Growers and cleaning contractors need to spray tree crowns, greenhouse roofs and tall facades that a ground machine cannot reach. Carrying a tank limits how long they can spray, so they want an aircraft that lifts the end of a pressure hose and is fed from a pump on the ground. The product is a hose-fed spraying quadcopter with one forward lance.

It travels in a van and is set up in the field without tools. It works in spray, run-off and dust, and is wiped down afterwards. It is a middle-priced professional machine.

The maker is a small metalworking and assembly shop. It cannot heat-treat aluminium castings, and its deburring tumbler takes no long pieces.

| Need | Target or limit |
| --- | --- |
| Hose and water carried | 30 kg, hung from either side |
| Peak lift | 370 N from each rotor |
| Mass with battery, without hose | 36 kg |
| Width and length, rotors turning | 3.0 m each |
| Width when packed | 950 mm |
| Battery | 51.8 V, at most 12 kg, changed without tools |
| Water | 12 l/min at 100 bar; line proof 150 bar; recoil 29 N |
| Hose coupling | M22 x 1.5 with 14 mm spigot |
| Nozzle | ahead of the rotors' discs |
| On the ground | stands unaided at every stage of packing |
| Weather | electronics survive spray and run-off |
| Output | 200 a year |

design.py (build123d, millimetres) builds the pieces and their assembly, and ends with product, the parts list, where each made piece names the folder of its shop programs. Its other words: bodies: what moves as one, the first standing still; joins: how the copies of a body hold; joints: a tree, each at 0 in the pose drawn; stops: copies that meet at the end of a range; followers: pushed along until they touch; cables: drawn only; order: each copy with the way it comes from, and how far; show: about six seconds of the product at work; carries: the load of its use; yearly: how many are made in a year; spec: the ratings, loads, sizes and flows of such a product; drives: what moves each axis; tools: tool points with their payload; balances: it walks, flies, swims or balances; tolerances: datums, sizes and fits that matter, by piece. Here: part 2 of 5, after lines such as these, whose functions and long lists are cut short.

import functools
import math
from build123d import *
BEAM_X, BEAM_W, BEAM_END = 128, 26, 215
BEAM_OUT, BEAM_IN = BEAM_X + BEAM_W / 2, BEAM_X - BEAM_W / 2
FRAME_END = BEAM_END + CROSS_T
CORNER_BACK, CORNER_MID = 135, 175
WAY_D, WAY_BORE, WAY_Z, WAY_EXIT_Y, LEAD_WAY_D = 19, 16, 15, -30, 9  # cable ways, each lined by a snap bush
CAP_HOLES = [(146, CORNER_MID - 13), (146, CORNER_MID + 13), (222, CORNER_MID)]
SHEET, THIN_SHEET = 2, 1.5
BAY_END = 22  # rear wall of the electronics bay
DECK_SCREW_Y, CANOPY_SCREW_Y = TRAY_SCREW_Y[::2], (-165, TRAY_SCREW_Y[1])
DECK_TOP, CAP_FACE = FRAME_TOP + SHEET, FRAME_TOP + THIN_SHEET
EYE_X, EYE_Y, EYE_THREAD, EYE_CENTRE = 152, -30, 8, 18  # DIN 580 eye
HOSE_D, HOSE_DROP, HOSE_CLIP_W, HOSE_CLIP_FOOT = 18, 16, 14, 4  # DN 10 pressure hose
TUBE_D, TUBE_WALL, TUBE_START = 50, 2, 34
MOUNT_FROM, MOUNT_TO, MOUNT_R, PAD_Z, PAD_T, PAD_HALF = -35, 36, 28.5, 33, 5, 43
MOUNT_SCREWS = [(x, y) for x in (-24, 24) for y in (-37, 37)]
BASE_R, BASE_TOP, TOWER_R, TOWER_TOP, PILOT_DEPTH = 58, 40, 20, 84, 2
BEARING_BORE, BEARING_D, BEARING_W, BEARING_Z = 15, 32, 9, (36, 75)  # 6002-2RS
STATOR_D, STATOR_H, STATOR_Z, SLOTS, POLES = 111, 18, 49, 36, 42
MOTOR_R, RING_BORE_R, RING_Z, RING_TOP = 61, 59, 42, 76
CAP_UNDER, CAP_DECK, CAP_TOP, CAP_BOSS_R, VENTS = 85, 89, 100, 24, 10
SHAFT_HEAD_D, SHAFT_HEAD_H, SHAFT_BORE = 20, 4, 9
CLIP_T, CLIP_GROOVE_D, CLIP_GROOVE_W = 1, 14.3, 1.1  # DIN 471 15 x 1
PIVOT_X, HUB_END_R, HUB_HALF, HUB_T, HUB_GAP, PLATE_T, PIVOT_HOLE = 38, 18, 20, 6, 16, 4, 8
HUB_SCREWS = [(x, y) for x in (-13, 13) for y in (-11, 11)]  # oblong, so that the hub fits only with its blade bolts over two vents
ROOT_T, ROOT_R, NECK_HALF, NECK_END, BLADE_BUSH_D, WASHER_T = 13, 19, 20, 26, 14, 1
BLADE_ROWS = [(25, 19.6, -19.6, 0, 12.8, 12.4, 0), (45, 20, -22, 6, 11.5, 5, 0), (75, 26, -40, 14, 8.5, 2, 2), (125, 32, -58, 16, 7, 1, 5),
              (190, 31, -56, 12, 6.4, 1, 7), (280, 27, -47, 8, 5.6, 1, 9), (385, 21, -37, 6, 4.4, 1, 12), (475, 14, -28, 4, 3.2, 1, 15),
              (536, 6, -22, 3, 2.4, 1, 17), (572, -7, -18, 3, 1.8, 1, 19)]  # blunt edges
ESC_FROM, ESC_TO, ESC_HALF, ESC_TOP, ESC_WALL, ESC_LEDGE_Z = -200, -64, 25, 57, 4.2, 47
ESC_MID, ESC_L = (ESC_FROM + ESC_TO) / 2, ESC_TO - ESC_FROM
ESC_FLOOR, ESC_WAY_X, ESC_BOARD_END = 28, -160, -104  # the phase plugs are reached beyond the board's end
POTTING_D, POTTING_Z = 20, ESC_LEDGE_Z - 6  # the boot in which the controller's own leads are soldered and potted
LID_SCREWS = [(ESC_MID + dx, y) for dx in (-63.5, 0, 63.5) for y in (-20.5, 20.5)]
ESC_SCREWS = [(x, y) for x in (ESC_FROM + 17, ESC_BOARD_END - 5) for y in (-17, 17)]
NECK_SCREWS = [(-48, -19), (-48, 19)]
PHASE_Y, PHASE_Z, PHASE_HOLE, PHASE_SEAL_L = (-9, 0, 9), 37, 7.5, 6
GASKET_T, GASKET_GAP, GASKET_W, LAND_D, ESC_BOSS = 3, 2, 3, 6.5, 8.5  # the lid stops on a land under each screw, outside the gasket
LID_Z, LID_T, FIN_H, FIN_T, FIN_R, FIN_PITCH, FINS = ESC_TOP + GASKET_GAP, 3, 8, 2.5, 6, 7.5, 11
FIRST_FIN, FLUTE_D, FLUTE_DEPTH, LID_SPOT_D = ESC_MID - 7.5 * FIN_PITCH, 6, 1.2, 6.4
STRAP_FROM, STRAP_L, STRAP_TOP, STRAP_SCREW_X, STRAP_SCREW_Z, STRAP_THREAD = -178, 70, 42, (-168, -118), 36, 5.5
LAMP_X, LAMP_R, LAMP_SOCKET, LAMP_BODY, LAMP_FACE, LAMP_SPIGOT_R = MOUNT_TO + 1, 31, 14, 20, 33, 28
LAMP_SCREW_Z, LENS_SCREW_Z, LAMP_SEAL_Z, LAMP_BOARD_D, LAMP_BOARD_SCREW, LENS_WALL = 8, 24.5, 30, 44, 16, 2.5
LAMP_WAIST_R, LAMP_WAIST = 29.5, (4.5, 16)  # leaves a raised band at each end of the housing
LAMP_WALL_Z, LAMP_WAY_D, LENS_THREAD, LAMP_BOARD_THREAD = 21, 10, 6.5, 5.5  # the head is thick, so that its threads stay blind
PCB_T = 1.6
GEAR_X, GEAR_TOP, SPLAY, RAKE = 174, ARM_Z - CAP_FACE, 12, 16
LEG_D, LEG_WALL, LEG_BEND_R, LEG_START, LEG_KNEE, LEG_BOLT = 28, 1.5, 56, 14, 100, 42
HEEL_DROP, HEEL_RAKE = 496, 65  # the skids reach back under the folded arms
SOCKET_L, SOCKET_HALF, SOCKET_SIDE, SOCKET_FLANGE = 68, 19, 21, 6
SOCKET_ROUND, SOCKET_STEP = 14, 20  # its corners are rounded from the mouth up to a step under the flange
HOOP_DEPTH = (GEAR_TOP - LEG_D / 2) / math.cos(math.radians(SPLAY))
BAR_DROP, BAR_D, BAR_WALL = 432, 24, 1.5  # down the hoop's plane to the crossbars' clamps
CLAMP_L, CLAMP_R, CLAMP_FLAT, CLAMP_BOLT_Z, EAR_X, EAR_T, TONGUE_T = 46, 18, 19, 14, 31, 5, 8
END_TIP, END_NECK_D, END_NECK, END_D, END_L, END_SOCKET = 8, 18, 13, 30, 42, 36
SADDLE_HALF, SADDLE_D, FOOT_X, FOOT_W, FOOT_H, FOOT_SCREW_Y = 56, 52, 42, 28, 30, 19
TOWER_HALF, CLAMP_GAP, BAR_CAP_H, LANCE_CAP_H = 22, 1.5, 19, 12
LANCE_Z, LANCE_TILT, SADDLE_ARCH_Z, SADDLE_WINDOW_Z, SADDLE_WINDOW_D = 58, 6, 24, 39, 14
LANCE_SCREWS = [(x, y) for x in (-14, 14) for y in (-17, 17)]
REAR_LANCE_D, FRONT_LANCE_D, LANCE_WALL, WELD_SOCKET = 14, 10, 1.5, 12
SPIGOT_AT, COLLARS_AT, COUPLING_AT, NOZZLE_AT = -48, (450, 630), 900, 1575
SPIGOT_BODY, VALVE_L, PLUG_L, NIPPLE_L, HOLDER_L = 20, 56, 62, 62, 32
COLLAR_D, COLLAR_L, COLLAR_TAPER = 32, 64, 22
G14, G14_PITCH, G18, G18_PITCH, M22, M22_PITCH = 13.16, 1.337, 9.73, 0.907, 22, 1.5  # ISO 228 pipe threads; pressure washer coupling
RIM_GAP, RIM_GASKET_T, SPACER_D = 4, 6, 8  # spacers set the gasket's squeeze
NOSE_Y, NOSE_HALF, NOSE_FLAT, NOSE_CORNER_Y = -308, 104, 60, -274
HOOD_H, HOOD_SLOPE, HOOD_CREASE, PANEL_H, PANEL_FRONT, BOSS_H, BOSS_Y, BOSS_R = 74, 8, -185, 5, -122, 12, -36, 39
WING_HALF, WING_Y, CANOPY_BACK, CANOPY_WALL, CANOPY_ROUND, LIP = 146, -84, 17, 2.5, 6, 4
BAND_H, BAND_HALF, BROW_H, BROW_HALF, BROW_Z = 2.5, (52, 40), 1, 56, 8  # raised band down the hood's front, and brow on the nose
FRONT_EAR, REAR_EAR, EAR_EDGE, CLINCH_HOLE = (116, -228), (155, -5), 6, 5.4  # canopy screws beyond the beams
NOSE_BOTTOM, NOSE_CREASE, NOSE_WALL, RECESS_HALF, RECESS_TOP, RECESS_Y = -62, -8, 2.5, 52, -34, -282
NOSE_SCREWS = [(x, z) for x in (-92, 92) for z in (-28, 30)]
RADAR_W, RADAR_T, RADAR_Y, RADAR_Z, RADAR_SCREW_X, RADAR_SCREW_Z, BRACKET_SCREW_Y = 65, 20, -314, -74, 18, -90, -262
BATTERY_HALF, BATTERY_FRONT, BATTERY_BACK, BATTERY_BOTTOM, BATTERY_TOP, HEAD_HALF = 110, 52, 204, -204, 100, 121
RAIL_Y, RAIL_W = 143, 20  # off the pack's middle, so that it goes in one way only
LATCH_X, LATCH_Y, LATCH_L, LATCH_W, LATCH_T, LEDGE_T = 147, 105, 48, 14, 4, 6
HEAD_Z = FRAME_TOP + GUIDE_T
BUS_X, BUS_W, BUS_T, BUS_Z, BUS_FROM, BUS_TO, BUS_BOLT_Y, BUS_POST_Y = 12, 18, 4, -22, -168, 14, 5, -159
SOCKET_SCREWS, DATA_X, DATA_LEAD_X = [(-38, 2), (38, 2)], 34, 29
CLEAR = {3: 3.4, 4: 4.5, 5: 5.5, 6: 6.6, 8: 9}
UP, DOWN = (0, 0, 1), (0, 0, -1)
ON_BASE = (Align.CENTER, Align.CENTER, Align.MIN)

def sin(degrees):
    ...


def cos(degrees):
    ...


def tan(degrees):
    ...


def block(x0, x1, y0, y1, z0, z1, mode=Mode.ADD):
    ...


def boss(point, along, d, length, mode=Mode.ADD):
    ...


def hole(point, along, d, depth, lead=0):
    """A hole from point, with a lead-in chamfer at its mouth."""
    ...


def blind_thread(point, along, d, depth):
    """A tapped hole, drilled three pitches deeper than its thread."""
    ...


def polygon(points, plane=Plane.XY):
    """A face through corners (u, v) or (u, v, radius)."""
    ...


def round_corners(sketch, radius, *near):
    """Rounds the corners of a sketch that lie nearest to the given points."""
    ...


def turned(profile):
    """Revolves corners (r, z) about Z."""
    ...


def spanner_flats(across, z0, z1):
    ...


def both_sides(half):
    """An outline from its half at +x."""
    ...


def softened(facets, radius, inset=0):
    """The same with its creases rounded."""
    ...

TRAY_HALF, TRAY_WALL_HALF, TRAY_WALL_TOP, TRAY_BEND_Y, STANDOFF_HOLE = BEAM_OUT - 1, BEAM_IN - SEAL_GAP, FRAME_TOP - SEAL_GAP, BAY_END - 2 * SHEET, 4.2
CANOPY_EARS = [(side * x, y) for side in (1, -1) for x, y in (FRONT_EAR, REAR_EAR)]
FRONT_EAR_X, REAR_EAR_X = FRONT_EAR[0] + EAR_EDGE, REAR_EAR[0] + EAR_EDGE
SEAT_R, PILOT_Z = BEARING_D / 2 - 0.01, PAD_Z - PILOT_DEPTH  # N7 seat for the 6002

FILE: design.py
STATOR_BASE = [(SEAT_R + 0.5, PILOT_Z), (TOWER_R - 0.525, PILOT_Z), (TOWER_R - 0.025, PILOT_Z + 0.5), (TOWER_R - 0.025, PAD_Z), (BASE_R - 3, PAD_Z), (BASE_R, PAD_Z + 3),
               (BASE_R, BASE_TOP), (TOWER_R + 3, BASE_TOP), (TOWER_R + 3, STATOR_Z), (TOWER_R - 0.025, STATOR_Z), (TOWER_R - 0.025, TOWER_TOP - 1),
               (TOWER_R - 1.025, TOWER_TOP), (SEAT_R + 0.5, TOWER_TOP), (SEAT_R, TOWER_TOP - 0.5), (SEAT_R, BEARING_Z[1]), (SEAT_R - 2, BEARING_Z[1]),
               (SEAT_R - 2, BEARING_Z[0] + BEARING_W), (SEAT_R, BEARING_Z[0] + BEARING_W), (SEAT_R, PILOT_Z + 0.5)]


BASE_WINDOW = [(28, -13, 4.5), (52, -13, 4.5), (52, 13, 4.5), (28, 13, 4.5)]  # cooling air
PHASE_WAY = [(-BASE_R - 6, -13), (-40, -13), (-40, 13), (-BASE_R - 6, 13)]  # one window is open to the rim, for the phase leads


def make_stator_base():
    with BuildPart() as part:
        turned(STATOR_BASE)
        with BuildSketch(Plane.XY.offset(PAD_Z)):
            with PolarLocations(0, 4):
                add(polygon(BASE_WINDOW))
            add(polygon(PHASE_WAY))
        extrude(amount=BASE_TOP - PAD_Z, mode=Mode.SUBTRACT)
        for spots, d in ((MOUNT_SCREWS, 5), (NECK_SCREWS, 4)):
            for x, y in spots:
                hole((x, y, PAD_Z), UP, d, BASE_TOP - PAD_Z)
    return part.part


def make_stator():
    with BuildPart() as part:
        with BuildSketch(Plane.XY.offset(STATOR_Z)):
            Circle(41)
            with PolarLocations(47, SLOTS):
                Rectangle(14, 4)
            with PolarLocations(STATOR_D / 2 - 1.1, SLOTS):
                Rectangle(2, 7)
            Circle(TOWER_R, mode=Mode.SUBTRACT)
            with PolarLocations(30, 8):
                Circle(6, mode=Mode.SUBTRACT)
        extrude(amount=STATOR_H)
        with Locations((0, 0, STATOR_Z + STATOR_H / 2)):
            with PolarLocations(47.5, SLOTS):
                Box(10, 6.6, STATOR_H + 8)
    return part.part


def make_magnet_ring():
    with BuildPart() as part:
        with BuildSketch(Plane.XY.offset(STATOR_Z - 1)):
            Circle(RING_BORE_R - 0.03)
            Circle(STATOR_D / 2 + 0.5, mode=Mode.SUBTRACT)
            with PolarLocations(STATOR_D / 2 + 0.5, POLES):
                Rectangle(3, 1.2, mode=Mode.SUBTRACT)
        extrude(amount=STATOR_H + 2)
    return part.part


ROTOR_RING = [(RING_BORE_R - 1, RING_Z), (MOTOR_R - 0.5, RING_Z), (MOTOR_R, RING_Z + 0.5), (MOTOR_R, RING_TOP), (RING_BORE_R + 0.5, RING_TOP),
              (RING_BORE_R, RING_TOP - 0.5), (RING_BORE_R, STATOR_Z - 1), (RING_BORE_R - 1, STATOR_Z - 1)]


def make_rotor_ring():
    with BuildPart() as part:
        turned(ROTOR_RING)
    return part.part


SHAFT_R = BEARING_BORE / 2
ROTOR_CAP = [(SHAFT_R, CAP_UNDER), (50, CAP_UNDER), (55.5, RING_TOP + 4), (55.5, RING_TOP - 5), (RING_BORE_R - 0.53, RING_TOP - 5), (RING_BORE_R - 0.03, RING_TOP - 4.5),
             (RING_BORE_R - 0.03, RING_TOP), (MOTOR_R, RING_TOP), (MOTOR_R, RING_TOP + 7), (54, CAP_DECK), (CAP_BOSS_R + 2, CAP_DECK), (CAP_BOSS_R, CAP_DECK + 2),
             (CAP_BOSS_R, CAP_TOP - 1), (CAP_BOSS_R - 1, CAP_TOP), (SHAFT_R + 0.5, CAP_TOP), (SHAFT_R, CAP_TOP - 0.5)]
VENT = [(32, -5, 3.2), (55, -12, 3.2), (55, 12, 3.2), (32, 5, 3.2)]


def make_rotor_cap():
    with BuildPart() as part:
        turned(ROTOR_CAP)
        with BuildSketch(Plane.XY.offset(RING_TOP + 1)):
            with PolarLocations(0, VENTS):
                add(polygon(VENT))
        extrude(amount=CAP_TOP - RING_TOP, mode=Mode.SUBTRACT)
        for x, y in HUB_SCREWS:
            hole((x, y, CAP_TOP), DOWN, 4, CAP_TOP - CAP_UNDER)
    return part.part


SHAFT_END, CLIP_GROOVE_R, GROOVE_Z = PILOT_Z + 0.5, CLIP_GROOVE_D / 2, BEARING_Z[0] - CLIP_T
MOTOR_SHAFT = [(0, SHAFT_END), (SHAFT_R - 0.5, SHAFT_END), (SHAFT_R, SHAFT_END + 0.5), (SHAFT_R, GROOVE_Z), (CLIP_GROOVE_R, GROOVE_Z), (CLIP_GROOVE_R, GROOVE_Z + CLIP_GROOVE_W),
               (SHAFT_R, GROOVE_Z + CLIP_GROOVE_W), (SHAFT_R, CAP_UNDER), (SHAFT_R + 0.02, CAP_UNDER + 1), (SHAFT_R + 0.02, CAP_TOP, 0.5),
               (SHAFT_HEAD_D / 2 - 0.025, CAP_TOP), (SHAFT_HEAD_D / 2 - 0.025, CAP_TOP + SHAFT_HEAD_H - 0.5), (SHAFT_HEAD_D / 2 - 0.525, CAP_TOP + SHAFT_HEAD_H), (0, CAP_TOP + SHAFT_HEAD_H)]
SHAFT_BORE_TOP = CAP_TOP - 4


def make_motor_shaft():
    with BuildPart() as part:
        turned(MOTOR_SHAFT)
        hole((0, 0, SHAFT_END), UP, SHAFT_BORE, SHAFT_BORE_TOP - SHAFT_END)
    return part.part


def hub_outline():
    with BuildSketch() as outline:
        SlotCenterToCenter(2 * PIVOT_X, 2 * HUB_END_R)
        add(polygon(both_sides([(PIVOT_X - NECK_HALF, -HUB_HALF), (PIVOT_X, -HUB_END_R), (PIVOT_X, HUB_END_R), (PIVOT_X - NECK_HALF, HUB_HALF)])))
        with Locations((-PIVOT_X, 0), (PIVOT_X, 0)):
            Circle(PIVOT_HOLE / 2, mode=Mode.SUBTRACT)
        with Locations(*HUB_SCREWS):
            Circle(CLEAR[4] / 2, mode=Mode.SUBTRACT)
    return outline.sketch


def make_propeller_hub():
    """Lower jaw of the blade clamp; the block in its middle stops the blades at a right angle."""
    with BuildPart() as part:
        extrude(hub_outline(), HUB_T)
        with BuildSketch(Plane.XY.offset(HUB_T)):
            RectangleRounded(2 * (PIVOT_X - NECK_HALF), 2 * HUB_HALF, 3)
            with Locations(*HUB_SCREWS):
                Circle(CLEAR[4] / 2, mode=Mode.SUBTRACT)
        extrude(amount=HUB_GAP)
        hole((0, 0, 0), UP, SHAFT_HEAD_D, HUB_T + HUB_GAP, lead=0.5)
    return part.part


def make_hub_plate():
    with BuildPart() as part:
        extrude(hub_outline(), PLATE_T)
    return part.part


def blade_section(x, lead, trail, pitch, thickness, edge, rise):
    """A cambered aerofoil with blunt edges, across the blade at x."""
    chord, camber = lead - trail, 0.035 * (lead - trail) * min(pitch / 6, 1)
    upper, lower = [], []
    for along, full in ((0, 0), (0.05, 0.55), (0.15, 0.88), (0.32, 1), (0.55, 0.82), (0.8, 0.42), (1, 0)):
        y = lead - along * chord
        z = rise + y * tan(pitch) + 4 * camber * along * (1 - along) - camber / 2
        half = (edge + (thickness - edge) * full) / 2
        upper.append((x, y, z + half))
        lower.append((x, y, z - half))
    with BuildLine() as rim:
        Spline(*upper, tangents=None)
        Line(upper[-1], lower[-1])
        Spline(*reversed(lower))
        Line(lower[0], upper[0])
    return Face(rim.wire())


def blade_root():
    with BuildSketch() as root:
        Circle(ROOT_R)
        add(polygon([(0, -ROOT_R), (10, -NECK_HALF), (NECK_END, -NECK_HALF, 2), (NECK_END, NECK_HALF, 2), (10, NECK_HALF), (0, ROOT_R)]))
    return root.sketch


@functools.cache
def make_ccw_blade():
    """Solid at the root: 7.4 kN of pull at full speed is 24 MPa beside the bush and 19 MPa in the neck."""
    with BuildPart() as part:
        extrude(blade_root(), ROOT_T / 2, both=True, taper=1)
        loft([blade_section(*row) for row in BLADE_ROWS])
        hole((0, 0, ROOT_T / 2), DOWN, BLADE_BUSH_D + 0.2, ROOT_T)
    return part.part


def make_cw_blade():
    with BuildPart() as part:
        add(mirror(make_ccw_blade(), Plane.XZ, mode=Mode.PRIVATE))
    return part.part


BUSH_BORE, BLADE_BOLT_L = PIVOT_HOLE + 0.1, 25
BLADE_BUSH = [(BUSH_BORE / 2, 0), (BLADE_BUSH_D / 2 - 0.3, 0), (BLADE_BUSH_D / 2, 0.3), (BLADE_BUSH_D / 2, HUB_GAP - 0.3), (BLADE_BUSH_D / 2 - 0.3, HUB_GAP), (BUSH_BORE / 2, HUB_GAP)]


def make_blade_bush():
    with BuildPart() as part:
        turned(BLADE_BUSH)
    return part.part


def esc_rim():
    with BuildSketch() as rim:
        with Locations((ESC_MID, 0)):
            RectangleRounded(ESC_L, 2 * ESC_HALF, 6)
    return rim.sketch


def milled_out(sketch):
    """What an 8 mm end mill reaches of a pocket."""
    return offset(offset(sketch, -4.2, mode=Mode.PRIVATE), 4.2, mode=Mode.PRIVATE)


@functools.cache
def esc_room():
    """The wall swells round each lid screw, so that the gasket passes inside it."""
    with BuildSketch() as room:
        with Locations((ESC_MID, 0)):
            Rectangle(ESC_L - 2 * ESC_WALL, 2 * (ESC_HALF - ESC_WALL))
        with Locations(*LID_SCREWS):
            Circle(LAND_D / 2 + 0.25 + GASKET_W, mode=Mode.SUBTRACT)
    return milled_out(room.sketch)


def esc_well():
    """The room under the board; bosses carry it, and keep the strap's threads blind."""
    with BuildSketch() as well:
        add(esc_room())
        with Locations(*[(x, side * ESC_HALF) for x in STRAP_SCREW_X for side in (1, -1)]):
            Rectangle(6, 2 * ESC_BOSS, mode=Mode.SUBTRACT)
        with Locations(*ESC_SCREWS):
            Circle(3.9, mode=Mode.SUBTRACT)
    return milled_out(well.sketch)


FIN_GAPS = [FIRST_FIN + (k + 0.5) * FIN_PITCH for k in range(FINS - 1)]
FLUTES = [(x, side * (ESC_HALF - FLUTE_DEPTH + FLUTE_D / 2)) for x in FIN_GAPS for side in (1, -1)]


def make_controller_housing(flutes=FLUTES):
    bottom = TUBE_D / 2
    with BuildPart() as part:
        extrude(Plane.XY.offset(bottom) * esc_rim(), ESC_TOP - bottom)
        extrude(polygon([(ESC_TO - 6, -ESC_HALF), (MOUNT_FROM - 0.5, -ESC_HALF, 3), (MOUNT_FROM - 0.5, ESC_HALF, 3), (ESC_TO - 6, ESC_HALF)], Plane.XY.offset(bottom)),
                PAD_Z - bottom, dir=UP)
        for x, y in LID_SCREWS:
            boss((x, y, ESC_TOP), UP, LAND_D, GASKET_GAP)
        for x, y in flutes:
            hole((x, y, STRAP_TOP + 1), UP, FLUTE_D, ESC_TOP)
        extrude(Plane.XY.offset(ESC_LEDGE_Z) * esc_room(), ESC_TOP, dir=UP, mode=Mode.SUBTRACT)
        extrude(Plane.XY.offset(ESC_FLOOR) * esc_well(), ESC_TOP, dir=UP, mode=Mode.SUBTRACT)
        extrude(polygon([(MOUNT_FROM, -14), (MOUNT_FROM, 14), (ESC_TO, 14, 4.5), (ESC_TO, -14, 4.5)], Plane.XY.offset(ESC_FLOOR)), 10, dir=UP, mode=Mode.SUBTRACT)
        hole((ESC_WAY_X, 0, ESC_FLOOR), DOWN, WAY_D, 5, lead=0.5)
        for y in PHASE_Y:
            hole((ESC_TO, y, PHASE_Z), (-1, 0, 0), PHASE_HOLE, PHASE_SEAL_L + 5)
        for spots, z in ((LID_SCREWS, LID_Z), (ESC_SCREWS, ESC_LEDGE_Z)):
            for x, y in spots:
                blind_thread((x, y, z), DOWN, 3, 8)
        for x, y in NECK_SCREWS:
            hole((x, y, PAD_Z), DOWN, CLEAR[4], PAD_Z - bottom)
        for x in STRAP_SCREW_X:
            for side in (1, -1):
                blind_thread((x, side * ESC_HALF, STRAP_SCREW_Z), (0, -side, 0), 3, STRAP_THREAD)
    return part.part


def make_controller_gasket():
    with BuildPart() as part:
        with BuildSketch():
            add(offset(esc_room(), GASKET_W, mode=Mode.PRIVATE))
            add(esc_room(), mode=Mode.SUBTRACT)
        extrude(amount=GASKET_T)
    return part.part


def make_controller_lid():
    with BuildPart() as part:
        extrude(esc_rim(), LID_T)
        fin = polygon(both_sides([(ESC_HALF, LID_T), (ESC_HALF, LID_T + FIN_H, FIN_R)]), Plane.YZ)
        for k in range(FINS):
            extrude(Pos(FIRST_FIN + k * FIN_PITCH) * fin, FIN_T / 2, both=True)
        for x, y in LID_SCREWS:
            hole((x, y, LID_T), DOWN, CLEAR[3], LID_T)
            hole((x, y, LID_T), UP, LID_SPOT_D, FIN_H)
    return part.part


def make_controller_strap():
    r = TUBE_D / 2
    with BuildPart() as part:
        with BuildSketch(Plane.YZ.offset(STRAP_FROM)):
            for radius, mode in ((r + THIN_SHEET, Mode.ADD), (r, Mode.SUBTRACT)):
                Circle(radius, mode=mode)
                Rectangle(2 * radius, STRAP_TOP, align=(Align.CENTER, Align.MIN), mode=mode)
        extrude(amount=STRAP_L)
        for x in STRAP_SCREW_X:
            hole((x, -TUBE_D, STRAP_SCREW_Z), (0, 1, 0), CLEAR[3], 2 * TUBE_D)
    return part.part


def make_speed_controller():
    """Board with its transistors under a heat spreader whose soft pad lies against the lid. Below are its capacitors, the three phase sockets in line with their holes,
    and the boot of its fixed leads, whose plugs are at their far ends: in the bay and on the lamp board."""
    top, middle = ESC_LEDGE_Z + PCB_T, (ESC_FROM + ESC_WALL + ESC_BOARD_END) / 2
    with BuildPart() as part:
        extrude(Plane.XY.offset(ESC_LEDGE_Z) * offset(esc_room(), -0.5, mode=Mode.PRIVATE), PCB_T, dir=UP)
        block(ESC_BOARD_END, ESC_TO, -ESC_HALF, ESC_HALF, ESC_LEDGE_Z, top, Mode.SUBTRACT)
        with Locations((middle, 0, top)):
            with GridLocations(13, 14, 6, 2):
                Box(10, 11, 2.5, align=ON_BASE)
        block(middle - 40, middle + 40, -13, 13, top + 2.5, LID_Z)
        for x in (ESC_MID - 8, ESC_MID + 6):
            for y in (-6.5, 6.5):
                boss((x, y, ESC_LEDGE_Z), DOWN, 12.5, 16)
        boss((ESC_WAY_X, 0, POTTING_Z), UP, POTTING_D, ESC_LEDGE_Z - POTTING_Z)
        for y in PHASE_Y:
            boss((ESC_BOARD_END, y, PHASE_Z), (-1, 0, 0), 7, 14)
            block(ESC_BOARD_END - 12, ESC_BOARD_END - 2, y - 1.5, y + 1.5, PHASE_Z, ESC_LEDGE_Z)
        for x, y in ESC_SCREWS:
            hole((x, y, top), DOWN, 3.2, PCB_T)
    return part.part


SEAL_GROOVE_R = LAMP_SPIGOT_R - 1.1
LAMP_HOUSING = [(TUBE_D / 2 + 0.55, 0), (LAMP_R - 1, 0), (LAMP_R, 1), (LAMP_R, LAMP_BODY), (LAMP_SPIGOT_R, LAMP_BODY), (LAMP_SPIGOT_R, LAMP_SEAL_Z - 1),
                (SEAL_GROOVE_R, LAMP_SEAL_Z - 1), (SEAL_GROOVE_R, LAMP_SEAL_Z + 1), (LAMP_SPIGOT_R, LAMP_SEAL_Z + 1), (LAMP_SPIGOT_R, LAMP_FACE - 1),
                (LAMP_SPIGOT_R - 0.5, LAMP_FACE), (LAMP_WAY_D / 2, LAMP_FACE), (LAMP_WAY_D / 2, LAMP_WALL_Z), (23, LAMP_WALL_Z),
                (23, LAMP_SOCKET), (TUBE_D / 2 + 0.05, LAMP_SOCKET), (TUBE_D / 2 + 0.05, 0.5)]


def make_lamp_housing():
    with BuildPart() as part:
        turned(LAMP_HOUSING)
        start, end = LAMP_WAIST
        revolve(polygon([(LAMP_WAIST_R, start), (LAMP_R, start), (LAMP_R, end), (LAMP_WAIST_R, end)], Plane.XZ), Axis.Z, mode=Mode.SUBTRACT)
        for side in (1, -1):
            hole((0, side * LAMP_WAIST_R, LAMP_SCREW_Z), (0, -side, 0), 3, 8)
            blind_thread((0, side * LAMP_SPIGOT_R, LENS_SCREW_Z), (0, -side, 0), 3, LENS_THREAD)
            blind_thread((side * LAMP_BOARD_SCREW, 0, LAMP_FACE), DOWN, 3, LAMP_BOARD_THREAD)
    return part.part


LENS_R = LAMP_SPIGOT_R + 0.2
LENS_INSIDE = [(LENS_R, LAMP_BODY), (LENS_R - 0.15, LAMP_FACE + 3, 2), (22, LAMP_FACE + 10, 10), (10, LAMP_FACE + 13, 10), (0, LAMP_FACE + 13)]
LENS_OUTSIDE = [(0, LAMP_FACE + 15.5), (10.5, LAMP_FACE + 15.5, 12), (23.4, LAMP_FACE + 12.2, 12), (LENS_R + LENS_WALL - 0.3, LAMP_FACE + 4, 4), (LENS_R + LENS_WALL, LAMP_BODY)]


def lens_moulding():
    with BuildPart() as part:
        turned(LENS_INSIDE + LENS_OUTSIDE)
        flute = polygon([(11, LAMP_FACE + 14.5), (12, LAMP_FACE + 16), (23.5, LAMP_FACE + 13), (29.5, LAMP_FACE + 5.5), (29.6, LAMP_FACE + 3.5), (22.5, LAMP_FACE + 11)], Plane.XZ)
        for k in range(12):
            extrude(Rot(0, 0, 15 + 30 * k) * flute, 1.2, both=True)
    return part.part


def make_lamp_lens():
    with BuildPart() as part:
        add(lens_moulding())
        hole((0, -40, LENS_SCREW_Z), (0, 1, 0), CLEAR[3], 80)
    return part.part


def make_lamp_board():
    with BuildPart() as part:
        with BuildSketch():
            Circle(LAMP_BOARD_D / 2)
            with Locations((-LAMP_BOARD_SCREW, 0), (LAMP_BOARD_SCREW, 0)):
                Circle(1.6, mode=Mode.SUBTRACT)
        extrude(amount=PCB_T)
    return part.part


# ================================================================ landing gear
HOOP_FRAME = Pos(GEAR_X, 0, GEAR_TOP) * Rot(0, -SPLAY, 0)
BAR_Y = CORNER_MID + (BAR_DROP - LEG_KNEE) * tan(RAKE)
SKID_Y = CORNER_MID + (HOOP_DEPTH - LEG_KNEE) * tan(RAKE)
HEEL_Y = CORNER_MID + (HEEL_DROP - LEG_KNEE) * tan(RAKE)
HOOP_CORNERS = [(CORNER_MID, -LEG_START), (CORNER_MID, -LEG_KNEE), (HEEL_Y, -HEEL_DROP), (HEEL_Y + (HOOP_DEPTH - HEEL_DROP) * tan(HEEL_RAKE), -HOOP_DEPTH),
                (-SKID_Y, -HOOP_DEPTH), (-CORNER_MID, -LEG_KNEE), (-CORNER_MID, -LEG_START)]
CLAMP_HOLE = 5.8  # right and left clamps' bolts lean opposite ways in it


def clamp_frame(end):
    """On a leg of the right hoop, in the hoop's own frame: Z up the leg, X toward the other hoop."""
    up = Vector(0, -end * sin(RAKE), cos(RAKE))
    across = Vector(-cos(SPLAY), 0, sin(SPLAY))
    return Location(Plane((0, end * BAR_Y, -BAR_DROP), x_dir=across - up * across.dot(up), z_dir=up))


def make_leg_socket():
    lean = Rot(0, -SPLAY, 0)
    corner = lambda u, v: (u * cos(SPLAY) + v * sin(SPLAY), u * sin(SPLAY) - v * cos(SPLAY))
    flank = lambda u: (u / cos(SPLAY) + SOCKET_FLANGE * tan(SPLAY), -SOCKET_FLANGE, 3.2)
    inner, outer = BEAM_OUT - GEAR_X, CAP_HOLES[2][0] + 7 - GEAR_X
    outline = [(inner, 0), (inner, -SOCKET_FLANGE), flank(-SOCKET_SIDE), corner(-SOCKET_SIDE, SOCKET_L - 12), corner(-SOCKET_SIDE + 4, SOCKET_L),
               corner(SOCKET_SIDE - 4, SOCKET_L), corner(SOCKET_SIDE, SOCKET_L - 12), flank(SOCKET_SIDE), (outer, -SOCKET_FLANGE), (outer, 0)]
    with BuildPart() as part:
        extrude(polygon(outline, Plane.XZ), SOCKET_HALF, both=True)
        with BuildSketch(Plane(lean).offset(-SOCKET_L)):
            Rectangle(2 * SOCKET_SIDE + 2, 2 * SOCKET_HALF + 2)
            RectangleRounded(2 * SOCKET_SIDE, 2 * SOCKET_HALF, SOCKET_ROUND, mode=Mode.SUBTRACT)
        extrude(amount=SOCKET_L - SOCKET_STEP, mode=Mode.SUBTRACT)
        with Locations(lean):
            hole((0, 0, -SOCKET_L), UP, LEG_D + 0.2, SOCKET_L - LEG_START, lead=1)
            hole((0, 0, -SOCKET_L), UP, LEG_D - 2 * LEG_WALL, SOCKET_L + 5)
            hole((0, -SOCKET_HALF, -LEG_BOLT), (0, 1, 0), CLEAR[5], 2 * SOCKET_HALF)
        for x, y in CAP_HOLES:
            hole((x - GEAR_X, y - CORNER_MID, 0), DOWN, CLEAR[5], SOCKET_FLANGE + 1)
    return part.part

def hoop_holes():
    """Middle, direction and diameter of the cross holes."""
    holes = [((0, end * CORNER_MID, -LEG_BOLT), (0, 1, 0), CLEAR[5]) for end in (1, -1)]
    for end in (1, -1):
        holes += [(tuple((clamp_frame(end) * Pos(0, 0, z)).position), (0, cos(RAKE), end * sin(RAKE)), CLAMP_HOLE) for z in (-CLAMP_BOLT_Z, CLAMP_BOLT_Z)]
    return holes


def make_gear_hoop():
    with BuildPart() as part:
        with BuildLine() as path:
            FilletPolyline(*[(0, y, z) for y, z in HOOP_CORNERS], radius=LEG_BEND_R)
        with BuildSketch(Plane((0, CORNER_MID, -LEG_START), z_dir=DOWN)):
            Circle(LEG_D / 2)
            Circle(LEG_D / 2 - LEG_WALL, mode=Mode.SUBTRACT)
        sweep(path=path.wire())
        for middle, along, d in hoop_holes():
            hole(Vector(middle) - Vector(along) * 20, along, d, 40)
    return part.part


def make_leg_clamp():
    """One of two like halves; its ear takes the tongue of a bar end."""
    ear_from, ear_to = TONGUE_T / 2, TONGUE_T / 2 + EAR_T
    with BuildPart() as part:
        with BuildSketch() as section:
            Circle(CLAMP_R)
            add(polygon(both_sides([(5, CLAMP_FLAT), (13, 10)])))
            add(polygon([(10, ear_from), (EAR_X + 9, ear_from), (EAR_X + 9, ear_to), (10, ear_to)]))
            round_corners(section, 3.2, (15.6, ear_to), (17.5, ear_from))
            Circle(LEG_D / 2, mode=Mode.SUBTRACT)
            add(polygon(both_sides([(50, CLAMP_GAP / 2), (50, -30)])), mode=Mode.SUBTRACT)
        extrude(amount=CLAMP_L / 2, both=True)
        with BuildSketch(Plane.XZ):
            add(polygon([(21, -30), (50, -30), (50, 30), (21, 30)]))
            with Locations((EAR_X, 0)):
                Circle(9, mode=Mode.SUBTRACT)
            add(polygon([(21, -19), (EAR_X + 9 * cos(45), -9 * sin(45)), (EAR_X + 9 * cos(45), 9 * sin(45)), (21, 19)]), mode=Mode.SUBTRACT)
        extrude(amount=20, both=True, mode=Mode.SUBTRACT)
        hole((EAR_X, ear_to, 0), (0, -1, 0), CLEAR[5], EAR_T)
        for z in (-CLAMP_BOLT_Z, CLAMP_BOLT_Z):
            hole((0, CLAMP_FLAT, z), (0, -1, 0), CLEAR[4], 10)
    return part.part


END_MOUTH = END_NECK + END_L
BAR_END = [(0, -END_TIP), (END_NECK_D / 2 - 3, -END_TIP), (END_NECK_D / 2, -END_TIP + 3), (END_NECK_D / 2, END_NECK), (END_D / 2 - 3, END_NECK), (END_D / 2, END_NECK + 3),
           (END_D / 2, END_MOUTH - 1), (END_D / 2 - 1, END_MOUTH), (BAR_D / 2 + 0.6, END_MOUTH), (BAR_D / 2 + 0.1, END_MOUTH - 0.5),
           (BAR_D / 2 + 0.1, END_MOUTH - END_SOCKET), (0, END_MOUTH - END_SOCKET)]


def make_bar_end():
    with BuildPart() as part:
        turned(BAR_END)
        for side in (1, -1):
            block(-10, 10, side * TONGUE_T / 2, side * 10, -END_TIP, END_NECK - 1, Mode.SUBTRACT)
        hole((0, -10, 0), (0, 1, 0), CLEAR[5], 20)
    return part.part


BAR_PIVOT = (HOOP_FRAME * clamp_frame(1) * Pos(EAR_X, 0, 0)).position
BAR_L = 2 * (BAR_PIVOT.X - END_MOUTH + END_SOCKET)


def tube(d, wall, length):
    with BuildPart() as part:
        boss((0, 0, 0), UP, d, length)
        hole((0, 0, 0), UP, d - 2 * wall, length)
    return part.part


# ================================================================ lance
def make_lance_saddle():
    split_z, top = CLAMP_GAP / 2, LANCE_Z - CLAMP_GAP / 2
    foot_in = FOOT_X - FOOT_W / 2
    outline = both_sides([(foot_in, SADDLE_ARCH_Z, 6.2), (foot_in, split_z), (SADDLE_HALF, split_z), (SADDLE_HALF, FOOT_H, 4), (TOWER_HALF, FOOT_H, 5), (TOWER_HALF, top)])
    with BuildPart() as part:
        extrude(polygon(outline, Plane.XZ), SADDLE_D / 2, both=True)
        hole((0, -SADDLE_D / 2, LANCE_Z), (0, 1, 0), REAR_LANCE_D, SADDLE_D)
        hole((0, -SADDLE_D / 2, SADDLE_WINDOW_Z), (0, 1, 0), SADDLE_WINDOW_D, SADDLE_D)
        hole((-SADDLE_HALF, 0, 0), (1, 0, 0), BAR_D, 2 * SADDLE_HALF)
        for x, y in FOOT_SCREWS:
            hole((x, y, FOOT_H), DOWN, CLEAR[5], FOOT_H)
        for x, y in LANCE_SCREWS:
            blind_thread((x, y, top), DOWN, 5, 10)
    return part.part


FOOT_SCREWS = [(x, y) for x in (-FOOT_X, FOOT_X) for y in (-FOOT_SCREW_Y, FOOT_SCREW_Y)]


def make_bar_cap():
    outline = both_sides([(SADDLE_D / 2, -CLAMP_GAP / 2), (SADDLE_D / 2, -BAR_CAP_H + 6), (13, -BAR_CAP_H + 6, 5.2), (8, -BAR_CAP_H)])
    with BuildPart() as part:
        extrude(polygon(outline, Plane.YZ), FOOT_W / 2, both=True)
        hole((-FOOT_W / 2, 0, 0), (1, 0, 0), BAR_D, FOOT_W)
        for y in (-FOOT_SCREW_Y, FOOT_SCREW_Y):
            hole((0, y, 0), DOWN, 5, BAR_CAP_H)
    return part.part


def make_lance_cap():
    with BuildPart() as part:
        extrude(polygon(both_sides([(TOWER_HALF, CLAMP_GAP / 2), (TOWER_HALF, LANCE_CAP_H, 3)]), Plane.XZ), SADDLE_D / 2, both=True)
        hole((0, -SADDLE_D / 2, 0), (0, 1, 0), REAR_LANCE_D, SADDLE_D)
        for x, y in LANCE_SCREWS:
            hole((x, y, LANCE_CAP_H), DOWN, CLEAR[5], LANCE_CAP_H)
    return part.part


# Each fitting lies along Z, which points to the nozzle; z = 0 is mostly its shoulder or rear end.
WATER_R, PIPE_THREAD_L, COUPLING_THREAD_L, SPIGOT_R, SPIGOT_DEPTH = 3.5, 11, 16, 7, 13
LANCE_SPIGOT = [(WATER_R, -PIPE_THREAD_L), (G14 / 2 - 1, -PIPE_THREAD_L), (G14 / 2, -PIPE_THREAD_L + 1), (G14 / 2, -2.5), (5.5, -2.5), (5.5, 0), (10, 0), (10, SPIGOT_BODY - 2),
                (8.5, SPIGOT_BODY), (REAR_LANCE_D / 2 + 0.05, SPIGOT_BODY), (REAR_LANCE_D / 2 + 0.05, SPIGOT_BODY - WELD_SOCKET), (WATER_R, SPIGOT_BODY - WELD_SOCKET)]
INLET_BODY = 20
HOSE_INLET = [(WATER_R, PIPE_THREAD_L), (G14 / 2 - 1, PIPE_THREAD_L), (G14 / 2, PIPE_THREAD_L - 1), (G14 / 2, 2.5), (5.5, 2.5), (5.5, 0), (14, 0), (15, -1), (15, -INLET_BODY + 1),
              (14, -INLET_BODY), (9.8, -INLET_BODY), (9.8, -INLET_BODY - 3), (M22 / 2, -INLET_BODY - 3), (M22 / 2, -INLET_BODY - COUPLING_THREAD_L + 1.2),
              (M22 / 2 - 1.2, -INLET_BODY - COUPLING_THREAD_L), (SPIGOT_R + 0.5, -INLET_BODY - COUPLING_THREAD_L), (SPIGOT_R, -INLET_BODY - COUPLING_THREAD_L + 1),
              (SPIGOT_R, -INLET_BODY - COUPLING_THREAD_L + SPIGOT_DEPTH), (WATER_R, -INLET_BODY - COUPLING_THREAD_L + SPIGOT_DEPTH)]
PLUG_BODY = PLUG_L - COUPLING_THREAD_L
COUPLING_PLUG = [(REAR_LANCE_D / 2 + 0.05, 0), (8.5, 0), (13, 14), (13, PLUG_BODY), (9.8, PLUG_BODY), (9.8, PLUG_BODY + 3), (M22 / 2, PLUG_BODY + 3), (M22 / 2, PLUG_L - 1.2),
                 (M22 / 2 - 1.2, PLUG_L), (SPIGOT_R + 0.5, PLUG_L), (SPIGOT_R, PLUG_L - 1), (SPIGOT_R, PLUG_L - SPIGOT_DEPTH), (WATER_R, PLUG_L - SPIGOT_DEPTH),
                 (WATER_R, WELD_SOCKET), (REAR_LANCE_D / 2 + 0.05, WELD_SOCKET)]
NIPPLE_COLLAR, NIPPLE_SEAL_Z, NIPPLE_END = 3, -6, NIPPLE_L - SPIGOT_DEPTH + 1
COUPLING_NIPPLE = [(WATER_R, -SPIGOT_DEPTH + 1), (SPIGOT_R - 0.55, -SPIGOT_DEPTH + 1), (SPIGOT_R - 0.05, -SPIGOT_DEPTH + 2), (SPIGOT_R - 0.05, NIPPLE_SEAL_Z - 1.35),
                   (5.4, NIPPLE_SEAL_Z - 1.35), (5.4, NIPPLE_SEAL_Z + 1.35), (SPIGOT_R - 0.05, NIPPLE_SEAL_Z + 1.35), (SPIGOT_R - 0.05, 0), (9.8, 0), (9.8, NIPPLE_COLLAR),
                   (8, NIPPLE_COLLAR), (8, NIPPLE_END - 1), (7, NIPPLE_END), (FRONT_LANCE_D / 2 + 0.05, NIPPLE_END), (FRONT_LANCE_D / 2 + 0.05, NIPPLE_END - WELD_SOCKET),
                   (WATER_R, NIPPLE_END - WELD_SOCKET)]
NUT_BACK = -12
COUPLING_NUT = [(M22 / 2, NUT_BACK), (21, NUT_BACK), (22, NUT_BACK + 1), (22, NUT_BACK + 9), (21, NUT_BACK + 10), (14, NUT_BACK + 12), (14, 12), (12.5, 14), (12.5, 39), (11, 42),
                (8.15, 42), (8.15, NIPPLE_COLLAR), (M22 / 2 + 0.2, NIPPLE_COLLAR), (M22 / 2 + 0.2, -1), (M22 / 2, -1)]
NOZZLE_THREAD_L = 8
NOZZLE_HOLDER = [(FRONT_LANCE_D / 2 + 0.05, 0), (6.5, 0), (7.5, 3), (7.5, HOLDER_L - 0.5), (7, HOLDER_L), (G18 / 2, HOLDER_L), (G18 / 2, HOLDER_L - NOZZLE_THREAD_L - 2),
                 (4.4, HOLDER_L - NOZZLE_THREAD_L - 2), (4.4, WELD_SOCKET), (FRONT_LANCE_D / 2 + 0.05, WELD_SOCKET)]
LANCE_COLLAR = [(REAR_LANCE_D / 2 + 0.05, -COLLAR_L / 2), (10, -COLLAR_L / 2), (COLLAR_D / 2, COLLAR_TAPER - COLLAR_L / 2, 40), (COLLAR_D / 2, COLLAR_L / 2 - COLLAR_TAPER, 40),
                (10, COLLAR_L / 2), (REAR_LANCE_D / 2 + 0.05, COLLAR_L / 2)]
REAR_LANCE_AT = SPIGOT_AT - WELD_SOCKET
REAR_LANCE_L = COUPLING_AT + WELD_SOCKET - REAR_LANCE_AT
FRONT_LANCE_AT = COUPLING_AT + PLUG_L + NIPPLE_END - WELD_SOCKET
FRONT_LANCE_L = NOZZLE_AT + WELD_SOCKET - FRONT_LANCE_AT
SPIGOT_FLATS, INLET_FLATS = 18, 27


def make_lance_spigot():
    with BuildPart() as part:
        turned(LANCE_SPIGOT)
        spanner_flats(SPIGOT_FLATS, 3, SPIGOT_BODY)
    return part.part


def make_hose_inlet():
    with BuildPart() as part:
        turned(HOSE_INLET)
        spanner_flats(INLET_FLATS, -INLET_BODY, 0)
    return part.part


def make_coupling_plug():
    with BuildPart() as part:
        turned(COUPLING_PLUG)
    return part.part


def make_coupling_nipple():
    with BuildPart() as part:
        turned(COUPLING_NIPPLE)
    return part.part


def make_coupling_nut():
    with BuildPart() as part:
        turned(COUPLING_NUT)
    return part.part


def make_nozzle_holder():
    with BuildPart() as part:
        turned(NOZZLE_HOLDER)
    return part.part


def make_lance_collar():
    with BuildPart() as part:
        turned(LANCE_COLLAR)
        hole((0, -COLLAR_D / 2, 0), (0, 1, 0), 4, COLLAR_D / 2)
    return part.part


def make_rear_lance():
    return tube(REAR_LANCE_D, LANCE_WALL, REAR_LANCE_L)


def make_front_lance():
    return tube(FRONT_LANCE_D, LANCE_WALL, FRONT_LANCE_L)


def make_nozzle():
    with BuildPart() as part:
        with BuildSketch():
            RegularPolygon(7, 6, major_radius=False)
        extrude(amount=7)
        turned([(0, -NOZZLE_THREAD_L), (G18 / 2, -NOZZLE_THREAD_L), (G18 / 2, 7), (6.5, 7), (6.5, 14, 2), (0, 14)])
        hole((0, 0, -NOZZLE_THREAD_L), UP, 6, 17)
        hole((0, 0, 0), UP, 1.4, 14)
        block(-7, 7, -0.8, 0.8, 12.5, 14, Mode.SUBTRACT)
    return part.part


def make_valve():
    """Ports along Z; the coil stands out to -X."""
    with BuildPart() as part:
        with BuildSketch():
            RectangleRounded(30, 30, 4)
        extrude(amount=VALVE_L)
        boss((-15, 0, VALVE_L / 2), (-1, 0, 0), 32, 26)
        boss((-41, 0, VALVE_L / 2), (-1, 0, 0), 12, 4)
        block(-37, -19, 0, 24, VALVE_L / 2 - 9, VALVE_L / 2 + 9)
        hole((0, 0, 0), UP, 2 * WATER_R, VALVE_L)
        hole((0, 0, 0), UP, G14, PIPE_THREAD_L + 2)
        hole((0, 0, VALVE_L), DOWN, G14, PIPE_THREAD_L + 2)
    return part.part


def make_hose_eye():
    with BuildPart() as part:
        boss((0, 0, 0), DOWN, EYE_THREAD, 13)
        boss((0, 0, 0), UP, 20, 6)
        with Locations(Pos(0, 0, EYE_CENTRE) * Rot(90, 0, 0)):
            Torus(14, 3.9)
    return part.part


def make_hose_clip():
    """The hose snaps in through its flared mouth"""
    r = HOSE_D / 2
    with BuildPart() as part:
        with BuildSketch(Plane.XZ):
            Rectangle(HOSE_D - 2, HOSE_DROP, align=(Align.CENTER, Align.MIN))
            with Locations((0, HOSE_DROP)):
                Circle(r + 2.5)
                Circle(r, mode=Mode.SUBTRACT)
            add(polygon(both_sides([(r - 1, HOSE_DROP), (r - 1, HOSE_DROP + 5), (r + 2, HOSE_DROP + 12)])), mode=Mode.SUBTRACT)
        extrude(amount=HOSE_CLIP_W / 2, both=True)
        hole((0, 0, 0), UP, CLEAR[4], HOSE_CLIP_FOOT)
        hole((0, 0, HOSE_CLIP_FOOT), UP, 8.5, HOSE_DROP - HOSE_CLIP_FOOT)
    return part.part


# ================================================================ covers
NOSE_CORNER = (NOSE_CORNER_Y - NOSE_Y, NOSE_FLAT - NOSE_HALF)  # outward normal of the nose's corner facet, in plan
SKIRT = [((0, 0, -20), DOWN), ((0, CANOPY_BACK, 0), (0, 1, tan(4)))]
FALL = -tan(HOOD_SLOPE)


def crown(x, y, lift=0):
    """A point on the hood's top, which falls toward the nose."""
    return x, y, HOOD_H + lift - FALL * y


HOOD = SKIRT + [(crown(0, 0), (0, FALL, 1)), ((NOSE_HALF, 0, 0), (1, 0, tan(4))), (crown(78, 0), (1, 1.2 * FALL, 1.2)), ((0, NOSE_Y, 0), (0, -1, 0.6)),
                (crown(0, HOOD_CREASE), (0, -0.26, 1)), ((NOSE_FLAT, NOSE_Y, 0), (*NOSE_CORNER, 24)), (crown(56, HOOD_CREASE), (0.4, -0.26, 1))]
WINGS = SKIRT + [(crown(0, 0, -1), (0, FALL, 1)), ((WING_HALF, 0, 0), (1, 0, tan(4))), (crown(80, 0, -1), (0.3, FALL, 1)), ((0, WING_Y, 0), (0, -1, 0.2)),
                 (crown(80, -24, -1), (0.32, -0.5, 1))]
PANEL = [(crown(0, 0, -20), (0, -FALL, -1)), (crown(0, 0, PANEL_H), (0, FALL, 1)), (crown(64, 0, PANEL_H), (1, 0.9 * FALL, 0.9)), (crown(0, PANEL_FRONT, PANEL_H), (0, -1, 1.2)),
         (crown(44, PANEL_FRONT, PANEL_H), (1, -0.8, 1.3)), (crown(0, 6, PANEL_H), (0, 1, 0.2))]
BAND = SKIRT[:1] + [((0, HOOD_CREASE + 20, 0), (0, 1, 0)), (crown(0, 0, -1), (0, FALL, 1)), (crown(0, HOOD_CREASE, BAND_H), (0, -0.26, 1)), ((0, NOSE_Y + 1, 0), (0, -1, 0.4)),
                    ((BAND_HALF[0], NOSE_Y, 0), (1, (BAND_HALF[0] - BAND_HALF[1]) / (HOOD_CREASE - NOSE_Y), tan(4)))]


def canopy_form(inset=0):
    """Hood, wings, top panel, front band and antenna boss, from their outside or, by inset, their inside."""
    top, rim = BOSS_H - inset, BOSS_R - 8 - inset * tan(20)
    with BuildPart() as part:
        for facets in (HOOD, WINGS, PANEL, BAND):
            add(softened(facets, CANOPY_ROUND, inset))
        with Locations(Pos(crown(0, BOSS_Y)) * Rot(HOOD_SLOPE, 0, 0)):
            add(revolve(polygon([(0, -15), (rim + 12, -15), (rim + 12, top - 10), (rim, top, 12 - inset), (0, top)], Plane.XZ), Axis.Z, mode=Mode.PRIVATE))
    return part.part


def canopy_rim():
    return polygon(both_sides([(NOSE_FLAT + 1, NOSE_Y - LIP, 10), (NOSE_HALF + LIP, NOSE_CORNER_Y - 2, 10), (NOSE_HALF + LIP, FRONT_EAR[1] - 20, 9), (FRONT_EAR_X, FRONT_EAR[1] - 7, 6),
                               (FRONT_EAR_X, CANOPY_SCREW_Y[0] - 17, 9), (TRAY_HALF - 2, CANOPY_SCREW_Y[0] - 7, 6), (TRAY_HALF - 2, WING_Y - 16, 9), (WING_HALF + LIP, WING_Y - LIP, 8),
                               (WING_HALF + LIP, REAR_EAR[1] - 22, 9), (REAR_EAR_X, REAR_EAR[1] - 10, 6), (REAR_EAR_X, CANOPY_BACK + LIP, 8)]))


CANOPY_SCREWS = [(side * BEAM_X, y) for side in (1, -1) for y in CANOPY_SCREW_Y] + CANOPY_EARS


def make_canopy():
    with BuildPart() as part:
        add(canopy_form())
        split(bisect_by=Plane.XY)
        extrude(canopy_rim(), CANOPY_WALL, dir=UP)
        add(canopy_form(CANOPY_WALL), mode=Mode.SUBTRACT)
        for x, y in CANOPY_SCREWS:
            hole((x, y, 0), UP, CLEAR[4], CANOPY_WALL)
    return part.part


def make_canopy_gasket():
    """Keeps spray out from above; two slits in the floor's rear corners drain and vent the bay."""
    opening = both_sides([(NOSE_FLAT - 2, NOSE_Y + 5, 8), (NOSE_HALF - 5, NOSE_CORNER_Y + 2, 8), (NOSE_HALF - 5, WING_Y + 5, 5), (WING_HALF - 5, WING_Y + 5, 5),
                          (WING_HALF - 5, CANOPY_BACK - 5, 5)])
    with BuildPart() as part:
        with BuildSketch():
            add(canopy_rim())
            add(polygon(opening), mode=Mode.SUBTRACT)
            with Locations(*CANOPY_SCREWS):
                Circle(SPACER_D / 2, mode=Mode.SUBTRACT)
        extrude(amount=RIM_GASKET_T)
    return part.part


CHIN = [((0, 0, 100), UP), ((0, -150, 0), (0, 1, 0)), ((0, 0, NOSE_BOTTOM), DOWN),
        ((NOSE_HALF + 4, 0, DECK_TOP), (1, 0, -tan(1))), ((0, NOSE_Y - 4, DECK_TOP), (0, -1, -tan(1))), ((NOSE_FLAT + 1, NOSE_Y - 4, DECK_TOP), (*NOSE_CORNER, -1)),
        ((NOSE_HALF + 3, 0, NOSE_CREASE), (1, 0, -0.12)), ((0, NOSE_Y - 3, NOSE_CREASE), (0, -1, -0.2)), ((NOSE_FLAT + 1, NOSE_Y - 3, NOSE_CREASE), (*NOSE_CORNER, -10))]
BROW = [((0, 0, 100), UP), ((0, NOSE_Y + 10, 0), (0, 1, 0)), ((0, NOSE_Y - 4 - BROW_H, DECK_TOP), (0, -1, -tan(1))), ((0, NOSE_Y - 4, BROW_Z), (0, -1, -1)), ((0, 0, BROW_Z - 8), DOWN),
        ((BROW_HALF, NOSE_Y - 4, DECK_TOP), (1, -1, -0.1)), ((BROW_HALF + 4, 0, 0), (1, 0, 0))]
RECESS = [((0, 0, RECESS_TOP), UP), ((RECESS_HALF, 0, RECESS_TOP), (1, 0, tan(2))), ((0, RECESS_Y, RECESS_TOP), (0, 1, tan(2)))]
NOSE_FLANGE, NOSE_DRAFT, NOSE_FILLET, NOSE_WINDOW, RADAR_WAY_Y = 2.2, 0.6, 1.5, (74, -34), RECESS_Y - 8


def nose_form(inset=0):
    """The nose as a solid, from its outside or, by inset, its inside, which is filleted round the recess and along the flange."""
    back = Plane((0, -FRAME_END - NOSE_FLANGE, DECK_TOP), z_dir=(0, 1, -tan(NOSE_DRAFT))) if inset else Plane((0, -FRAME_END, 0), z_dir=(0, 1, 0))
    with BuildPart() as part:
        add(softened(CHIN, CANOPY_ROUND, inset))
        if not inset:
            add(softened(BROW, 1))
        add(softened(RECESS, 2, -inset), mode=Mode.SUBTRACT)
        if inset:
            fillet(part.edges(Select.NEW), NOSE_FILLET)
        split(bisect_by=back, keep=Keep.BOTTOM)
        if inset:
            fillet(part.faces().sort_by(Axis.Y)[-1].edges(), NOSE_FILLET)
        split(bisect_by=Plane.XY.offset(DECK_TOP), keep=Keep.BOTTOM)
    return part.part


def nose_seat(z):
    """Where a nut lies on the inside of the nose's flange."""
    return -FRAME_END - NOSE_FLANGE - (DECK_TOP - z + 3) * tan(NOSE_DRAFT)


def make_nose_housing():
    half, sill = NOSE_WINDOW
    with BuildPart() as part:
        add(nose_form())
        add(nose_form(NOSE_WALL), mode=Mode.SUBTRACT)
        extrude(polygon(both_sides([(half, sill, 10), (half + 4, DECK_TOP)]), Plane.XZ.offset(FRAME_END)), 5, dir=(0, -1, 0), mode=Mode.SUBTRACT)
        for x, z in NOSE_SCREWS:
            hole((x, -FRAME_END, z), (0, -1, 0), CLEAR[4], 5)
        for side in (1, -1):
            hole((side * RADAR_SCREW_X, BRACKET_SCREW_Y, NOSE_BOTTOM), UP, CLEAR[4], NOSE_WALL)
        hole((0, RADAR_WAY_Y, RECESS_TOP), UP, LEAD_WAY_D, NOSE_WALL)
    return part.part


RADAR_BACK, RADAR_LEAD_Z, BRACKET_HALF, BRACKET_BOTTOM, BRACKET_END = RADAR_Y + RADAR_T, -50, 26, RADAR_SCREW_Z - 8, BRACKET_SCREW_Y + 8


def make_radar_bracket():
    angle = [(BRACKET_END, NOSE_BOTTOM), (RADAR_BACK, NOSE_BOTTOM, 2 * SHEET), (RADAR_BACK, BRACKET_BOTTOM), (RADAR_BACK + SHEET, BRACKET_BOTTOM),
             (RADAR_BACK + SHEET, NOSE_BOTTOM - SHEET, SHEET), (BRACKET_END, NOSE_BOTTOM - SHEET)]
    with BuildPart() as part:
        extrude(polygon(angle, Plane.YZ), BRACKET_HALF, both=True)
        for x in (-RADAR_SCREW_X, RADAR_SCREW_X):
            hole((x, BRACKET_SCREW_Y, NOSE_BOTTOM), DOWN, CLEAR[4], SHEET)
            hole((x, RADAR_BACK, RADAR_SCREW_Z), (0, 1, 0), CLEAR[4], SHEET)
    return part.part


def make_radar():
    with BuildPart() as part:
        with BuildSketch(Plane.XZ.offset(-RADAR_BACK)):
            with Locations((0, RADAR_Z)):
                RectangleRounded(RADAR_W, RADAR_W, 4)
        extrude(amount=RADAR_T)
        fillet(part.faces().sort_by(Axis.Y)[0].edges(), 1.5)
        for x in (-RADAR_SCREW_X, RADAR_SCREW_X):
            hole((x, RADAR_BACK, RADAR_SCREW_Z), (0, -1, 0), 4, 8)
    return part.part


# ================================================================ battery and electronics
PLUG_Z, SOCKET_BACK, BLADE_Y, BLADE_T, BLADE_HALF, FLOAT = 22, BATTERY_FRONT - 3, BAY_END + 15, 3, 7, 2
# The plug's skirt comes down over the socket's neck and sheds run-off; under it the battery's weight squeezes a gasket round each well.
MATE_HALF, MATE_FRONT, MATE_TOP, MATE_PLAY, SKIRT_H, SKIRT_T = 42, BAY_END + 7, PLUG_Z - GASKET_GAP, 1, 10, 2
SOCKET_DRAINS, SPOUT_L = [(-BUS_X - 5, 4), (BUS_X + 5, 4), (DATA_X + 2, 3)], 4  # x and diameter; each well drips from a spout of its own


def mate_outline(beyond=0):
    """The socket's neck, seen from above."""
    return polygon(both_sides([(MATE_HALF + beyond, MATE_FRONT - beyond, 2 + beyond), (MATE_HALF + beyond, SOCKET_BACK + beyond, 2 + beyond)]))


def make_battery():
    mid_y, depth = (BATTERY_FRONT + BATTERY_BACK) / 2, BATTERY_BACK - BATTERY_FRONT
    head = both_sides([(HEAD_HALF, HEAD_Z), (HEAD_HALF, BATTERY_TOP - 14, 6), (HEAD_HALF - 8, BATTERY_TOP + 10, 6), (84, BATTERY_TOP + 10, 8), (74, BATTERY_TOP - 4, 8)])
    with BuildPart() as part:
        with BuildSketch(Plane.XY.offset(BATTERY_BOTTOM)):
            with Locations((0, mid_y)):
                RectangleRounded(2 * BATTERY_HALF, depth, 8)
        extrude(amount=HEAD_Z - BATTERY_BOTTOM)
        extrude(polygon(head, Plane.XZ.offset(-BATTERY_BACK)), BATTERY_BACK - BAY_END - 4, dir=(0, -1, 0))
        with BuildSketch(Plane.XZ.offset(-mid_y)):
            with BuildLine():
                bow = ThreePointArc((-88, BATTERY_TOP + 3), (0, BATTERY_TOP + 18), (88, BATTERY_TOP + 3))
            SlotArc(bow, 8)
        extrude(amount=14, both=True)
        mouth, plug_half = Plane.XY.offset(PLUG_Z - SKIRT_H), MATE_HALF + MATE_PLAY + SKIRT_T
        block(-plug_half, plug_half, MATE_FRONT - MATE_PLAY - SKIRT_T, BATTERY_FRONT, PLUG_Z - SKIRT_H, HEAD_Z)
        extrude(mouth * mate_outline(MATE_PLAY), SKIRT_H, dir=UP, mode=Mode.SUBTRACT)
        loft([mouth * mate_outline(MATE_PLAY + 1), mouth.offset(2) * mate_outline(MATE_PLAY)], mode=Mode.SUBTRACT)
        block(DATA_X - 2, DATA_X + 2, BLADE_Y - 3, BLADE_Y + BLADE_T + 3, PLUG_Z - 8, PLUG_Z)
        blade = [(BLADE_Y, PLUG_Z), (BLADE_Y, PLUG_Z - 16, 1.4), (BLADE_Y + BLADE_T, PLUG_Z - 16, 1.4), (BLADE_Y + BLADE_T, PLUG_Z)]
        for side in (1, -1):
            extrude(polygon(blade, Plane.YZ.offset(side * BUS_X)), BLADE_HALF, both=True)
            block(side * HEAD_HALF, side * (LATCH_X - 11), LATCH_Y - 14, LATCH_Y + 14, HEAD_Z, HEAD_Z + LEDGE_T)
            block(side * (BATTERY_HALF - 6), side * 115, RAIL_Y - RAIL_W / 2 - 0.4, RAIL_Y + RAIL_W / 2 + 0.4, BATTERY_BOTTOM, HEAD_Z, Mode.SUBTRACT)
            for y in (BATTERY_FRONT + 9, BATTERY_BACK - 9):
                boss((side * (BATTERY_HALF - 9), y, BATTERY_BOTTOM), DOWN, 14, 8)
    return part.part
